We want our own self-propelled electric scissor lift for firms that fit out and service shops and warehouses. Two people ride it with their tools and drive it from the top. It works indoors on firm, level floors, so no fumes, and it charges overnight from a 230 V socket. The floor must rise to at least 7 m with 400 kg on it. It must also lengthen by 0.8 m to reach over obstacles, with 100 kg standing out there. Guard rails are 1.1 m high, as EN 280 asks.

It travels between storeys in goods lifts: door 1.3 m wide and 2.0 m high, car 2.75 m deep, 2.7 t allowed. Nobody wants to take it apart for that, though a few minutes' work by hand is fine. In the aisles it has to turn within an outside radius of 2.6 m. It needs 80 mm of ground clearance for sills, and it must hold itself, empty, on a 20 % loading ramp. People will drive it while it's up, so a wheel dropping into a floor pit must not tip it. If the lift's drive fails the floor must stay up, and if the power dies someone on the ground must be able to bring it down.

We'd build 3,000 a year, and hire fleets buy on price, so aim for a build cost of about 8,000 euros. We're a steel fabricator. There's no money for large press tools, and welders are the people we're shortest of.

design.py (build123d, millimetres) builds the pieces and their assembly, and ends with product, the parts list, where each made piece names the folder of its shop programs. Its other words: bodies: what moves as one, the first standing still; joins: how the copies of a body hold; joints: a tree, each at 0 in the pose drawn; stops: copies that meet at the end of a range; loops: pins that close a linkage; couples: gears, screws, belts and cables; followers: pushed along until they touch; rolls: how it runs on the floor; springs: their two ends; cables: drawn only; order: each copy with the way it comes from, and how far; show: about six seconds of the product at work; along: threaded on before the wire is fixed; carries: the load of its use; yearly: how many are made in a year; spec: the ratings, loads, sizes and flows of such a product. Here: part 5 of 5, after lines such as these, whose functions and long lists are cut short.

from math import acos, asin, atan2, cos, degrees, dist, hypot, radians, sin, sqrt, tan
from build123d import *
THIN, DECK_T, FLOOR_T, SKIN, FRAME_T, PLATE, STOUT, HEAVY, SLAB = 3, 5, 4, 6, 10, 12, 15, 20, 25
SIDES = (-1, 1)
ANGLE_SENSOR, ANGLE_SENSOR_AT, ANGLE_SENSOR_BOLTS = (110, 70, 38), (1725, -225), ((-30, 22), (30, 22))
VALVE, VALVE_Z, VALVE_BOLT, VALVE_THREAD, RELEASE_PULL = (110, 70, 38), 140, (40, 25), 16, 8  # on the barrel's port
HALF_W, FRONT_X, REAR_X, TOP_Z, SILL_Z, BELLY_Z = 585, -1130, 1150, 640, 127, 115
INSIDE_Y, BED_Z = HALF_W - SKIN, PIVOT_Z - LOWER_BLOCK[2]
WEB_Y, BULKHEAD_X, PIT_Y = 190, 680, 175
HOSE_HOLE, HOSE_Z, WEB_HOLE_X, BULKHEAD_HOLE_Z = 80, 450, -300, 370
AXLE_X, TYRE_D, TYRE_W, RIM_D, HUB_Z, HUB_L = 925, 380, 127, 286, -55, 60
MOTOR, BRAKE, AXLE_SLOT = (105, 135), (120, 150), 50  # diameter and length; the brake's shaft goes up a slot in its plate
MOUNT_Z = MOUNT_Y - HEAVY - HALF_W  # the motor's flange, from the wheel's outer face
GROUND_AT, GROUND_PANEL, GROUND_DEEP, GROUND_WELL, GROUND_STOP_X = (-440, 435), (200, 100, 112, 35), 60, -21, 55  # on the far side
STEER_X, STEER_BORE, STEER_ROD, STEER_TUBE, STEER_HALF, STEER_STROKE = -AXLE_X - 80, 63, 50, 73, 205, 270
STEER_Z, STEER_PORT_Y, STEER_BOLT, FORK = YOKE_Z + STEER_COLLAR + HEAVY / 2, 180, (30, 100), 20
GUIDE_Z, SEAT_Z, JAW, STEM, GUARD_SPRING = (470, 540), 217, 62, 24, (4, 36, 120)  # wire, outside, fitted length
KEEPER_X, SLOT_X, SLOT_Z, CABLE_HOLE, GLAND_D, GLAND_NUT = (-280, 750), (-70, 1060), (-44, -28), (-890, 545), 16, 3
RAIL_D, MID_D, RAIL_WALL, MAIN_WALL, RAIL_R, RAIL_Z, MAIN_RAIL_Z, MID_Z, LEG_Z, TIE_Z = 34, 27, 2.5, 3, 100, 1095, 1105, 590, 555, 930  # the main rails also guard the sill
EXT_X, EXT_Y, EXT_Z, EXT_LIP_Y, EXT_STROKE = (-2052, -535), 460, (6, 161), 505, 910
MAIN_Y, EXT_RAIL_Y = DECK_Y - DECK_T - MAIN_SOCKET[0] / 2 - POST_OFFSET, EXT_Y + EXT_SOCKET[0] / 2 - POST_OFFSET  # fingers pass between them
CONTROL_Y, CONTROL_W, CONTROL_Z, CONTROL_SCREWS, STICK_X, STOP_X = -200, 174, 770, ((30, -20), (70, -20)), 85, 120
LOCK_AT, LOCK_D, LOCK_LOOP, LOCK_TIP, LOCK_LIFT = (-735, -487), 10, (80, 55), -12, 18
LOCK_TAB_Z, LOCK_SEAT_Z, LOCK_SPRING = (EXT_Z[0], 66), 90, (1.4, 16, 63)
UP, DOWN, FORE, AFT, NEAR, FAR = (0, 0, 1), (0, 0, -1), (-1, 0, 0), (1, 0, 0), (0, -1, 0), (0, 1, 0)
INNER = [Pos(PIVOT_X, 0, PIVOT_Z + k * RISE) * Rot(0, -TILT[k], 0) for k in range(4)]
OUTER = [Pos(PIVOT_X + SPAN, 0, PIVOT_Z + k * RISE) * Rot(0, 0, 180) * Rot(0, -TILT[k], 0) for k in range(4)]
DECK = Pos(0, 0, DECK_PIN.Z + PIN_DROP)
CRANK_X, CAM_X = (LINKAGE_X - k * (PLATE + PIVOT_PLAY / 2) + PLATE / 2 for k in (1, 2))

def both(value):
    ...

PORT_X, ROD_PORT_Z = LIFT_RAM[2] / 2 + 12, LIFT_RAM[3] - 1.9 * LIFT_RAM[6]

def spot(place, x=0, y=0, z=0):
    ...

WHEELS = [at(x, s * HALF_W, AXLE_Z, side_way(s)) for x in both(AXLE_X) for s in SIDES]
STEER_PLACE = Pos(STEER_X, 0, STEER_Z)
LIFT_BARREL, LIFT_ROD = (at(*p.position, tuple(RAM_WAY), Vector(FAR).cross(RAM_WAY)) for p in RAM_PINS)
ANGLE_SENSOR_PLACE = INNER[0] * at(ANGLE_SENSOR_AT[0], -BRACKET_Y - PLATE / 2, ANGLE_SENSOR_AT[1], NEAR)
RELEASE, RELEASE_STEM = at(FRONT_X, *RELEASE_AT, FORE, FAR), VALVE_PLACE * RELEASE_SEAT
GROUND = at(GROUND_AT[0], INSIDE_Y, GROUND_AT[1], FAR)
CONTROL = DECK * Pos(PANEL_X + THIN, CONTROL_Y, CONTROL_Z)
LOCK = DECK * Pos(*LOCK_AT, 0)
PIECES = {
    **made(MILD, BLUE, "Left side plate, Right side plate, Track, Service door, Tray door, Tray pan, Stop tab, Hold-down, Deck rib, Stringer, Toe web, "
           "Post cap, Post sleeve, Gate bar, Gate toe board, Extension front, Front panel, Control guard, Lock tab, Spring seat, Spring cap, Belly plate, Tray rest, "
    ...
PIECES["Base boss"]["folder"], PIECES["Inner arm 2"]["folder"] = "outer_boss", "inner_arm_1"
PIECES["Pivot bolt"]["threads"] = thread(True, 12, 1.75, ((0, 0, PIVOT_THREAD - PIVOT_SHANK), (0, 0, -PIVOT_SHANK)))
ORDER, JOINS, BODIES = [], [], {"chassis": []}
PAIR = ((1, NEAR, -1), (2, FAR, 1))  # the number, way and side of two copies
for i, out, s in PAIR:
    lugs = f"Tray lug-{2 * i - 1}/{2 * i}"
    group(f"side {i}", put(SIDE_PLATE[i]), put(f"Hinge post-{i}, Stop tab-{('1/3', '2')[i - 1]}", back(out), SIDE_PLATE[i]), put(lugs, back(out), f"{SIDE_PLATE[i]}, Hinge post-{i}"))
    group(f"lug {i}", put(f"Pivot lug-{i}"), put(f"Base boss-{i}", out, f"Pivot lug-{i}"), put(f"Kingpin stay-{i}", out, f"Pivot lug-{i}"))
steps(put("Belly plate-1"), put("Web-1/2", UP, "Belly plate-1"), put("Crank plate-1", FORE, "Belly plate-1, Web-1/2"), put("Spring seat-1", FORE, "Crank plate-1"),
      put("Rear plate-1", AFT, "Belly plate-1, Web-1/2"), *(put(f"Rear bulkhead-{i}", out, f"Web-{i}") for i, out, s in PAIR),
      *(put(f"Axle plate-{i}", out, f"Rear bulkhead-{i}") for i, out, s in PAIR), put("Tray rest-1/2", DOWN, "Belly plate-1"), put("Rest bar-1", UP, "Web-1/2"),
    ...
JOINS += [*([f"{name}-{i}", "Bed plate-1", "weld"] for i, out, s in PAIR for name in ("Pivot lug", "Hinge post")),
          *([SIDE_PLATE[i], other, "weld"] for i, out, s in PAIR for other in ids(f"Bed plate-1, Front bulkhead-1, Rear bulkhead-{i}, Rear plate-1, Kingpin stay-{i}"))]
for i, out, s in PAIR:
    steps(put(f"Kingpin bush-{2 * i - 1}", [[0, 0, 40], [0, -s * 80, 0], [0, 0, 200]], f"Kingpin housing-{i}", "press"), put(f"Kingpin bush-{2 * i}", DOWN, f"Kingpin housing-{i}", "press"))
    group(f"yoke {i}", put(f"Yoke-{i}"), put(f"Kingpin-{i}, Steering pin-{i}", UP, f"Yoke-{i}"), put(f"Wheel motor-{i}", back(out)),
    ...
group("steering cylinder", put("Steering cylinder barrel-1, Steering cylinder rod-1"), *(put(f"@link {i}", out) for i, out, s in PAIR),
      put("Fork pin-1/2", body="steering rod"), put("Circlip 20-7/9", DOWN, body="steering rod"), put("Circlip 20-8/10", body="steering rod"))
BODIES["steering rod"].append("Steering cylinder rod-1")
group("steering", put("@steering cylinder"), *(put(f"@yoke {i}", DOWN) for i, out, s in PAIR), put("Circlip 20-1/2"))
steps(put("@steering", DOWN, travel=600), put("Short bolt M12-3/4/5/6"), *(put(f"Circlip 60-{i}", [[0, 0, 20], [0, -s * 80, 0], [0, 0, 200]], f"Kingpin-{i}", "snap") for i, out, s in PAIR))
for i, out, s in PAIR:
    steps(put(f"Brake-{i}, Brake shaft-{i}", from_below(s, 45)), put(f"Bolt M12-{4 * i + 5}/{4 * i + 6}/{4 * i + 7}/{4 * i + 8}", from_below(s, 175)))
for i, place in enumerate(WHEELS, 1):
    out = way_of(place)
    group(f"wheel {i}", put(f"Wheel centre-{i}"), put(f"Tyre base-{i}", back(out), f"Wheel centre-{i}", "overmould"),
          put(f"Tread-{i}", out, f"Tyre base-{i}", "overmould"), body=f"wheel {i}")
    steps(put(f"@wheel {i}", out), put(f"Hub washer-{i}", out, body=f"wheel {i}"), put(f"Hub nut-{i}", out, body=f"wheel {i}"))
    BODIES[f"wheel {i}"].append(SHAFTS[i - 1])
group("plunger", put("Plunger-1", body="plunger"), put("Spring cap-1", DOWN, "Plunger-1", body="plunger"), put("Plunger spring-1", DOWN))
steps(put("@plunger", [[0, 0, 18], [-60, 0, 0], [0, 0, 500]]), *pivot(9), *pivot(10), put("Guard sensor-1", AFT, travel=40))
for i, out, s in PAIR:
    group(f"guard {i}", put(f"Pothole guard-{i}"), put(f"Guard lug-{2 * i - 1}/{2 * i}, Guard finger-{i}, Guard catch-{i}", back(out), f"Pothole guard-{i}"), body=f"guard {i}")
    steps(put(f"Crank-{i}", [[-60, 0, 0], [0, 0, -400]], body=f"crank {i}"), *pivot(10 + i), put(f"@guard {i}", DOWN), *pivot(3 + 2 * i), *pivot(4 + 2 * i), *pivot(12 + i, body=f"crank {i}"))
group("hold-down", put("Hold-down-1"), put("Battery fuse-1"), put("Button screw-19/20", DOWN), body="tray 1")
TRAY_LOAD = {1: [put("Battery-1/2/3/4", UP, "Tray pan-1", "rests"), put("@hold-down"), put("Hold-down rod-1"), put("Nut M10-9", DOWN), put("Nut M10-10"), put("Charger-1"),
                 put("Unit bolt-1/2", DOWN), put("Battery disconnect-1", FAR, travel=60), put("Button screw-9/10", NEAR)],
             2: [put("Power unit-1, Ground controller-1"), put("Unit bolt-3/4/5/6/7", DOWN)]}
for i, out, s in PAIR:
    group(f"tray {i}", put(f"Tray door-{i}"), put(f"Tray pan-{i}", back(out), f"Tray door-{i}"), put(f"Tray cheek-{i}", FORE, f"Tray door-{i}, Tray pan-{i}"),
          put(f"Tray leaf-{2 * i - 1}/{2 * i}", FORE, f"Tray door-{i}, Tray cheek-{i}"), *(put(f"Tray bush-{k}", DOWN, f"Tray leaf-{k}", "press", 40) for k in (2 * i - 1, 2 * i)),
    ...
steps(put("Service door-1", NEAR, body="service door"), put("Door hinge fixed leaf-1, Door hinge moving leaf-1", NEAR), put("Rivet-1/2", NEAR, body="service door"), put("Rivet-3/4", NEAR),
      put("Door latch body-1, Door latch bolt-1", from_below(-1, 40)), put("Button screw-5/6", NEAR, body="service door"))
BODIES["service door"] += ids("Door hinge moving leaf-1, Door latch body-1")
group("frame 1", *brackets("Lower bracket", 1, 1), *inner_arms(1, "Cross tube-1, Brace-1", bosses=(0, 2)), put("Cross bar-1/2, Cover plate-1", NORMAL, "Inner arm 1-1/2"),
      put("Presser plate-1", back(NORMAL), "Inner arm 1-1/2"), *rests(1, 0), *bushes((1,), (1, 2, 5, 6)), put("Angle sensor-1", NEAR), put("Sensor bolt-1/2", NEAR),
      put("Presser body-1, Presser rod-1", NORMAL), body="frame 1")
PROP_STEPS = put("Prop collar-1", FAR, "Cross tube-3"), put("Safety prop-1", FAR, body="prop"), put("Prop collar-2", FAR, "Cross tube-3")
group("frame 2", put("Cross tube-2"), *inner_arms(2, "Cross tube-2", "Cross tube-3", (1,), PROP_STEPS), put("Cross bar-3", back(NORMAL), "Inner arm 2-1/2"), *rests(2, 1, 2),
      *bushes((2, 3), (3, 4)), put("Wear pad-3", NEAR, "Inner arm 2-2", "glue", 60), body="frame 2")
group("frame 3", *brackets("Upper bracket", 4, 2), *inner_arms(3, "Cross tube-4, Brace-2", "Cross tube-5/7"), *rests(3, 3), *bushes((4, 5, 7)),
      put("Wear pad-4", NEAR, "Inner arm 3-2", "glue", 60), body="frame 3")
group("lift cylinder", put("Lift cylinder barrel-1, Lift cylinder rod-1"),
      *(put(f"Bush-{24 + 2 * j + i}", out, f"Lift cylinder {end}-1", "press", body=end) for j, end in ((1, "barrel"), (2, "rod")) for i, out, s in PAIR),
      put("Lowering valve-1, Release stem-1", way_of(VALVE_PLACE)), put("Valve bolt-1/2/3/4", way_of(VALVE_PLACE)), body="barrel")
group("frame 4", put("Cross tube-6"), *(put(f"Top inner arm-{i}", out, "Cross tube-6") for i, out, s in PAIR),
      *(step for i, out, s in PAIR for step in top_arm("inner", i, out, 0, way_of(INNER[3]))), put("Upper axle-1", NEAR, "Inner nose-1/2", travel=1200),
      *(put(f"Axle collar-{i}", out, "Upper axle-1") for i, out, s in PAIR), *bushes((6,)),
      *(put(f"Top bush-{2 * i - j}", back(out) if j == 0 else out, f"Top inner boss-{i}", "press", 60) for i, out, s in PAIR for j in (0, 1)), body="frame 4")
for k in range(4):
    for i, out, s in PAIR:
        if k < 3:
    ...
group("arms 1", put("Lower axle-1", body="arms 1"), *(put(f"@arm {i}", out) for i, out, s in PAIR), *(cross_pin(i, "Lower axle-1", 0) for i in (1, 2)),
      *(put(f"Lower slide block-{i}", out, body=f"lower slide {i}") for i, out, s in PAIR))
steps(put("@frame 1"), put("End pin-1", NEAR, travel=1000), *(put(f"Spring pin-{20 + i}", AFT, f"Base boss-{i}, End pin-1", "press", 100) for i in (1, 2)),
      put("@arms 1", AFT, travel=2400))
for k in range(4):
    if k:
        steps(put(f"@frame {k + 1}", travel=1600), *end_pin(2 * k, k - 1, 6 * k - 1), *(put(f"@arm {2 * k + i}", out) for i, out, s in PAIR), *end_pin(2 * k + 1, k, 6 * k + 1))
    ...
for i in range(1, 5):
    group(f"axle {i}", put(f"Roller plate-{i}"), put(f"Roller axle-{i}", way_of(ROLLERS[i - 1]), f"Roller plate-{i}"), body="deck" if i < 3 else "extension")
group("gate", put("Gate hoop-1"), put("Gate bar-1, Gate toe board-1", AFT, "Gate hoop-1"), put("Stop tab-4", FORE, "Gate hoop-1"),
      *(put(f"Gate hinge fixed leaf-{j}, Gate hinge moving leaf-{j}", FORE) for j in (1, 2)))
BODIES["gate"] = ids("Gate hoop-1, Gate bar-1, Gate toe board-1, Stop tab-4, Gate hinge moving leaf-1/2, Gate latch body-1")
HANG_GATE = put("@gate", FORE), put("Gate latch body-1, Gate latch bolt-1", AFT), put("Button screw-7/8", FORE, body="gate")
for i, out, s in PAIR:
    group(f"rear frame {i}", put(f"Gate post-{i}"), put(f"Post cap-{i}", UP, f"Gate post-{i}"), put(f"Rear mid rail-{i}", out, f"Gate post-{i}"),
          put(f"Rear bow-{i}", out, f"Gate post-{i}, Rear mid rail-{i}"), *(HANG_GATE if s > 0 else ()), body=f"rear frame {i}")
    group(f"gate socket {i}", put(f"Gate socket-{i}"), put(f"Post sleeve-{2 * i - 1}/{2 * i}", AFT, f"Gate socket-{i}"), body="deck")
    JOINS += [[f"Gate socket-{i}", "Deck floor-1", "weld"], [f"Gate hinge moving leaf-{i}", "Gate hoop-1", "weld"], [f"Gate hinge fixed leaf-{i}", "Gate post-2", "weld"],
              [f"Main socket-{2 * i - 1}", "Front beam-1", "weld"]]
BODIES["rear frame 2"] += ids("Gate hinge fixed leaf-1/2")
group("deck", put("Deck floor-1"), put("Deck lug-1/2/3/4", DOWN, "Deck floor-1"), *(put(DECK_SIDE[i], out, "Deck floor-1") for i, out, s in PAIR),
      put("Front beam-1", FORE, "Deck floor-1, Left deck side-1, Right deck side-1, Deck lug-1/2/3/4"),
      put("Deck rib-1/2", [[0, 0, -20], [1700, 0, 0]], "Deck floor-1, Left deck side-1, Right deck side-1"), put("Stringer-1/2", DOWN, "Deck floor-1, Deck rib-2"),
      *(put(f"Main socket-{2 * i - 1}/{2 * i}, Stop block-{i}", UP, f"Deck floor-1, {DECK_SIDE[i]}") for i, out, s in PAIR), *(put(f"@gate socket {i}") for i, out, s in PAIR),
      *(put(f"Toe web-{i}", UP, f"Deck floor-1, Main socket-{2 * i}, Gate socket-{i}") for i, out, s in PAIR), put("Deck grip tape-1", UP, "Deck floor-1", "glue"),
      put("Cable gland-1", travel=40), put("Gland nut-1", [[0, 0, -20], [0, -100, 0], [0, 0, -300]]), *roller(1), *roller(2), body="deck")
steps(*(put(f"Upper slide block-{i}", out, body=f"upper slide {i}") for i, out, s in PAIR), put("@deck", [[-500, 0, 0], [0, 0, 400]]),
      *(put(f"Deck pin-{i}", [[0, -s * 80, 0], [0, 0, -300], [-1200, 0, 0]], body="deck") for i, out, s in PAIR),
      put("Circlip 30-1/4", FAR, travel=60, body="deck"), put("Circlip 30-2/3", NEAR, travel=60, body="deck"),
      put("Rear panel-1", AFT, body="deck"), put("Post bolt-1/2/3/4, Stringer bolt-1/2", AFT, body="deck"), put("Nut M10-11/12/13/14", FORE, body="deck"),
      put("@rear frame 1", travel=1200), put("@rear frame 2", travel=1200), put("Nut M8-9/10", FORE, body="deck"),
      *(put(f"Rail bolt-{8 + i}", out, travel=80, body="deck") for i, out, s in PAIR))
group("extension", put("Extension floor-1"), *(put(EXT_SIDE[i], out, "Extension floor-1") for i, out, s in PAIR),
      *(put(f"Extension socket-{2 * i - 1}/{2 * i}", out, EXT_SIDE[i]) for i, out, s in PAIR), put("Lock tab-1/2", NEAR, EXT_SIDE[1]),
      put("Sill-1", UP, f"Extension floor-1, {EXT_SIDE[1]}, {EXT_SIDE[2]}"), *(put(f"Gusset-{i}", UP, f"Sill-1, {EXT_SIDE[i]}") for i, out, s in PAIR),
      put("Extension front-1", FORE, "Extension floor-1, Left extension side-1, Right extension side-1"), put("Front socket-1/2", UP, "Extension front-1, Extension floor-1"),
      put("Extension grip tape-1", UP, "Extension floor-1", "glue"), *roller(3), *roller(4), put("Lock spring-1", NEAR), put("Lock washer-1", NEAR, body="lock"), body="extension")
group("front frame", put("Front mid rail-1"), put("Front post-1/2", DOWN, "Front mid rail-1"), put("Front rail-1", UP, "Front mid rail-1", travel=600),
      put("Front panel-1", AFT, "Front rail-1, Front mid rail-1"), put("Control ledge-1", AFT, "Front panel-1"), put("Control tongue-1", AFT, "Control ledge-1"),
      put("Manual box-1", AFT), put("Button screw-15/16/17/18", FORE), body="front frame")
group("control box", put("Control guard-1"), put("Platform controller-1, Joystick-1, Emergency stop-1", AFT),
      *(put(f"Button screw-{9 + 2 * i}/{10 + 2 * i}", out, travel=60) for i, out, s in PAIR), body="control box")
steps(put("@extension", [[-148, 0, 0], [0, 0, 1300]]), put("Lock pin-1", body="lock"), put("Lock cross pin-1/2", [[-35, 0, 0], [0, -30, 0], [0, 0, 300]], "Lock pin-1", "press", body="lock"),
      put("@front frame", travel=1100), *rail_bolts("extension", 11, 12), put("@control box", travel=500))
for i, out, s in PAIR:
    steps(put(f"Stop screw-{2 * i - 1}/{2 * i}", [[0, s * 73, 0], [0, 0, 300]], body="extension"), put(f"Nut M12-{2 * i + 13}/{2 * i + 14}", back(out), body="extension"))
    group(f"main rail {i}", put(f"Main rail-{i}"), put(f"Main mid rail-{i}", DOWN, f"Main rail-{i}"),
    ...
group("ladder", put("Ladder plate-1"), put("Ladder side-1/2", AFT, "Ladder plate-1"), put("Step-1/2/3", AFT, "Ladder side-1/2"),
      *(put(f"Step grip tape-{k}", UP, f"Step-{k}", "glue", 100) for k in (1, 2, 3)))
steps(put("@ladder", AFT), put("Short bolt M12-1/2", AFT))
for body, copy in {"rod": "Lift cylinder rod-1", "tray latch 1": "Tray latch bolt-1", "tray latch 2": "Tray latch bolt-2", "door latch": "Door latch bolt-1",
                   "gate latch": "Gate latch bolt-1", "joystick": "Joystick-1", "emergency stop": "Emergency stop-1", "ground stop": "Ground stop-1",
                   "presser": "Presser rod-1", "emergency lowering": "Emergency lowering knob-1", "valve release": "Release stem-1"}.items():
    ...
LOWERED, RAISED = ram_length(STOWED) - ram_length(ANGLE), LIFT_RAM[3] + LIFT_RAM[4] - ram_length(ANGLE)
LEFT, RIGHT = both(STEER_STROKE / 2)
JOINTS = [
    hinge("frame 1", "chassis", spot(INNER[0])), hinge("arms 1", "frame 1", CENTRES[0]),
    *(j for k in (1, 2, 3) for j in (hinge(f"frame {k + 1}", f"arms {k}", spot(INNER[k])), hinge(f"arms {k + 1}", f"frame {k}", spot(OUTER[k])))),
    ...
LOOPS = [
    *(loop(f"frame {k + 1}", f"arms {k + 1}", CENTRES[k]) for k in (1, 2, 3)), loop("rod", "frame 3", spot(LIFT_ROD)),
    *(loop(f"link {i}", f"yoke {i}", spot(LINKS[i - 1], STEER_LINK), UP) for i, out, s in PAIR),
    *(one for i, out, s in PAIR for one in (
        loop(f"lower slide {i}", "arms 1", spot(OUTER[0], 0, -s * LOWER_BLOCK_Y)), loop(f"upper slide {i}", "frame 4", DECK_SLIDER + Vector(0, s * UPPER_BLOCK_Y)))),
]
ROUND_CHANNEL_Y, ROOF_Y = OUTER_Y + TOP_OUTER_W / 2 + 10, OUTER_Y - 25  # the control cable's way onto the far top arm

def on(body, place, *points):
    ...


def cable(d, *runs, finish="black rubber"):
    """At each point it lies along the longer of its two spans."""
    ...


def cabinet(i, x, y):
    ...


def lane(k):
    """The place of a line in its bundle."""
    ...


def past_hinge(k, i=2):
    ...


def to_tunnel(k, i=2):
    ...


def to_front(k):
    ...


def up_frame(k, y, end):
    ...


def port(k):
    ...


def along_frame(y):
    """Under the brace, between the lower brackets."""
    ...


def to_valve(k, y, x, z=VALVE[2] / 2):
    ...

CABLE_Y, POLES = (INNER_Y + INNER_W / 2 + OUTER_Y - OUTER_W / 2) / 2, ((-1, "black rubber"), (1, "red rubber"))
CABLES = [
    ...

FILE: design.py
    cable(5, cabinet(2, 32, 85), up_frame(9, -132, 1560), on("frame 1", ANGLE_SENSOR_PLACE, *((-ANGLE_SENSOR[0] / 2 - x, 0, ANGLE_SENSOR[2] / 2) for x in (40, 0)))),
    cable(8, cabinet(2, 32, 70), past_hinge(4), on("chassis", GROUND, (0, 0, -GROUND_DEEP - 40), (0, 0, -GROUND_DEEP))),
    cable(6, on("emergency lowering", RELEASE, (0, 0, -40)), on("chassis", RELEASE, (0, 0, -75)),
          on("chassis", Pos(0, -WEB_Y / 2, 0), (-1000, -100, 375), (-BULKHEAD_X - 60, 0, BULKHEAD_HOLE_Z), (-620, 0, BULKHEAD_HOLE_Z), (-600, 25, BED_Z + 15), (-900, 25, BED_Z + 15)),
          on("frame 1", INNER[0], (190, -70, -42), (1150, -70, -42)), along_frame(-70), on("barrel", RELEASE_STEM, (0, 0, 35)), on("valve release", RELEASE_STEM, (0, 0, 6))),
    cable(10, cabinet(2, 32, 100), up_frame(7, 120, 1860), on("frame 1", INNER[0], (1890, 130, -85), (1900, CABLE_Y, -85)),  # control cable
          *(on(f"arms {k + 1}", OUTER[k], (150, -CABLE_Y, 65), (950, -CABLE_Y, 65)) + on(f"frame {k + 1}", INNER[k], (1200, CABLE_Y, 65), *((x, CABLE_Y, z) for x, z in ends))
            for k, ends in ((1, [(2000, 65)]), (2, [(1650, -45), (2000, -78)]))),  # under the inner nose, which comes down between the arms
          on("arms 4", OUTER[3], *((150, -ROUND_CHANNEL_Y, z) for z in both(70)),
             *((x, -ROOF_Y, z) for x, z in ((250, 75), (990, 75), (1050, 118), (1100, 118), (1250, 75), (1850, 75)))),
          on("deck", DECK, (CABLE_HOLE[0], 400, -60), (*CABLE_HOLE, -70), (*CABLE_HOLE, 100), (*CABLE_HOLE, 200)),
          on("extension", DECK, (CABLE_HOLE[0] - EXT_STROKE / 2, 425, 210), (-1370, 395, 25), (-1380, -150, 25), (-1420, CONTROL_Y, 35)),
          on("control box", CONTROL, (47, 0, -265), (30, 0, -210), (30, 0, -80))),
    cable(14, port(0), to_valve(0, 78, 15)), cable(14, port(9), to_valve(5, 60, -15)),  # lift hose, and return to the tank
    cable(14, on("barrel", LIFT_BARREL, *((PORT_X + x, y, z) for x, y, z in (  # drains the rod's side; on the barrel's flank it clears the stowed brace
        (19, 0, VALVE_Z + VALVE[0] / 2), (19, 0, 300), (-30, 55, 700), (-30, 55, 1200), (28, 0, ROD_PORT_Z - 60), (28, 0, ROD_PORT_Z), (0, 0, ROD_PORT_Z))))),
    *(cable(12, port(1 + k), to_front(1 + k), on("chassis", STEER_PLACE, *((STEER_TUBE / 2 + x, s * STEER_PORT_Y, 0) for x in (70, 12)))) for k, s in enumerate(SIDES)),

    *(cable(14, port(k), to_front(k), on("chassis", lane(k), (-1040, s * 150, 360)), on(f"yoke {i}", WHEELS[i - 1], *((x, MOTOR[0] / 2 + y, MOUNT_Z - MOTOR[1] + 22) for y in (65, 7))))
      for i, out, s in PAIR for k, x in enumerate(both(15), 2 * i + 1)),
    *(cable(10, port(6 + i), to_tunnel(2 + i), on("chassis", Pos(0, s * 120, 0), (-200, 0, 250), (AXLE_X - 150, 0, 250), (AXLE_X, 0, HOSE_Z), (AXLE_X, s * 180, HOSE_Z)),
            on("chassis", WHEELS[1 + i], *((0, BRAKE[0] / 2 + y, MOUNT_Z - BRAKE[1] + 22) for y in (65, 7)))) for i, out, s in PAIR),
]


def rolled(to):
    """The lock pin is lifted, the extension is pushed, and the pin drops in again."""
    return [{"move": {joint: value}, "seconds": seconds} for joint, value, seconds in (("lock", LOCK_LIFT, 0.1), ("extension", to, 0.6), ("lock", 0, 0.1))]

product = {
    "name": "Self-propelled electric scissor lift",
    "yearly": 3000,
    "pieces": PIECES, "bodies": BODIES, "joins": JOINS, "joints": JOINTS, "loops": LOOPS, "order": ORDER, "cables": CABLES,
    "stops": [*({"joint": "extension", "at": to, "between": [f"Stop screw-{k}", "Stop block-1"]} for to, k in ((0, 2), (EXT_STROKE, 1))),
              {"joint": "lift", "at": LOWERED, "between": ["Lower bracket-1", "Rest bar-1"]}, {"joint": "prop", "at": 0, "between": ["Safety prop-1", "Cross bar-3"]}],
    "couples": [{"follows": "valve release", "drive": "emergency lowering", "ratio": 1, "cable": True}],
    "followers": [{"joint": "plunger", "between": ["Plunger-1", "Presser rod-1"], "toward": -1},
                  *({"joint": f"crank {i}", "between": [f"Crank-{i}", "Plunger-1"], "toward": -1} for i in (1, 2)),
                  *({"joint": f"guard {i}", "between": [f"Guard catch-{i}", f"Pivot bolt-{12 + i}"], "toward": 1} for i in (1, 2))],
    "rolls": {"along": list(AFT), "wheels": [[f"wheel {i}", f"Tread-{i}"] for i in range(1, 5)]},
    "springs": [{"copy": "Plunger spring-1", "from": ["chassis", [CRANK_X, 0, SEAT_Z]], "to": ["plunger", [CRANK_X, 0, SEAT_Z + GUARD_SPRING[2]]]},
                {"copy": "Lock spring-1", "from": ["lock", spot(LOCK, z=LOCK_SEAT_Z + 2)], "to": ["extension", spot(LOCK, z=EXT_Z[1] - SKIN)]}],
    "carries": [{"on": ["Deck floor-1"], "newtons": 3350}, {"on": ["Extension floor-1"], "newtons": 1110}],
    "spec": {"size": [None, 2 * HALF_W, None], "grams": 2437000, "volts": 24, "watts": 3300,
             "work": [{"drive": "lift", "by": "fluid", "out": "frame 1", "travel": 53, "newtons": 38e6, "rated": 113500},  # 454 kg from stowed, at the lift relief's 200 bar
                      {"drive": "steer", "by": "fluid", "out": "yoke 1", "travel": 150, "newtons": 400000, "rated": 9200}],  # both wheels at a standstill, at 80 bar
             "loads": [{"on": "Main rail-1", "newtons": 400, "way": list(NEAR), "at": spot(DECK, 0, -MAIN_Y, MAIN_RAIL_Z)}]},
    "show": [*rolled(EXT_STROKE), {"move": {"lift": LOWERED}, "seconds": 1.5}, {"move": {"roll": -500}, "seconds": 0.6}, {"move": {"steer": LEFT}, "seconds": 0.5},
             {"move": {"steer": 0}, "seconds": 0.3}, {"move": {"lift": RAISED}, "seconds": 1.9}, *rolled(0)],
}
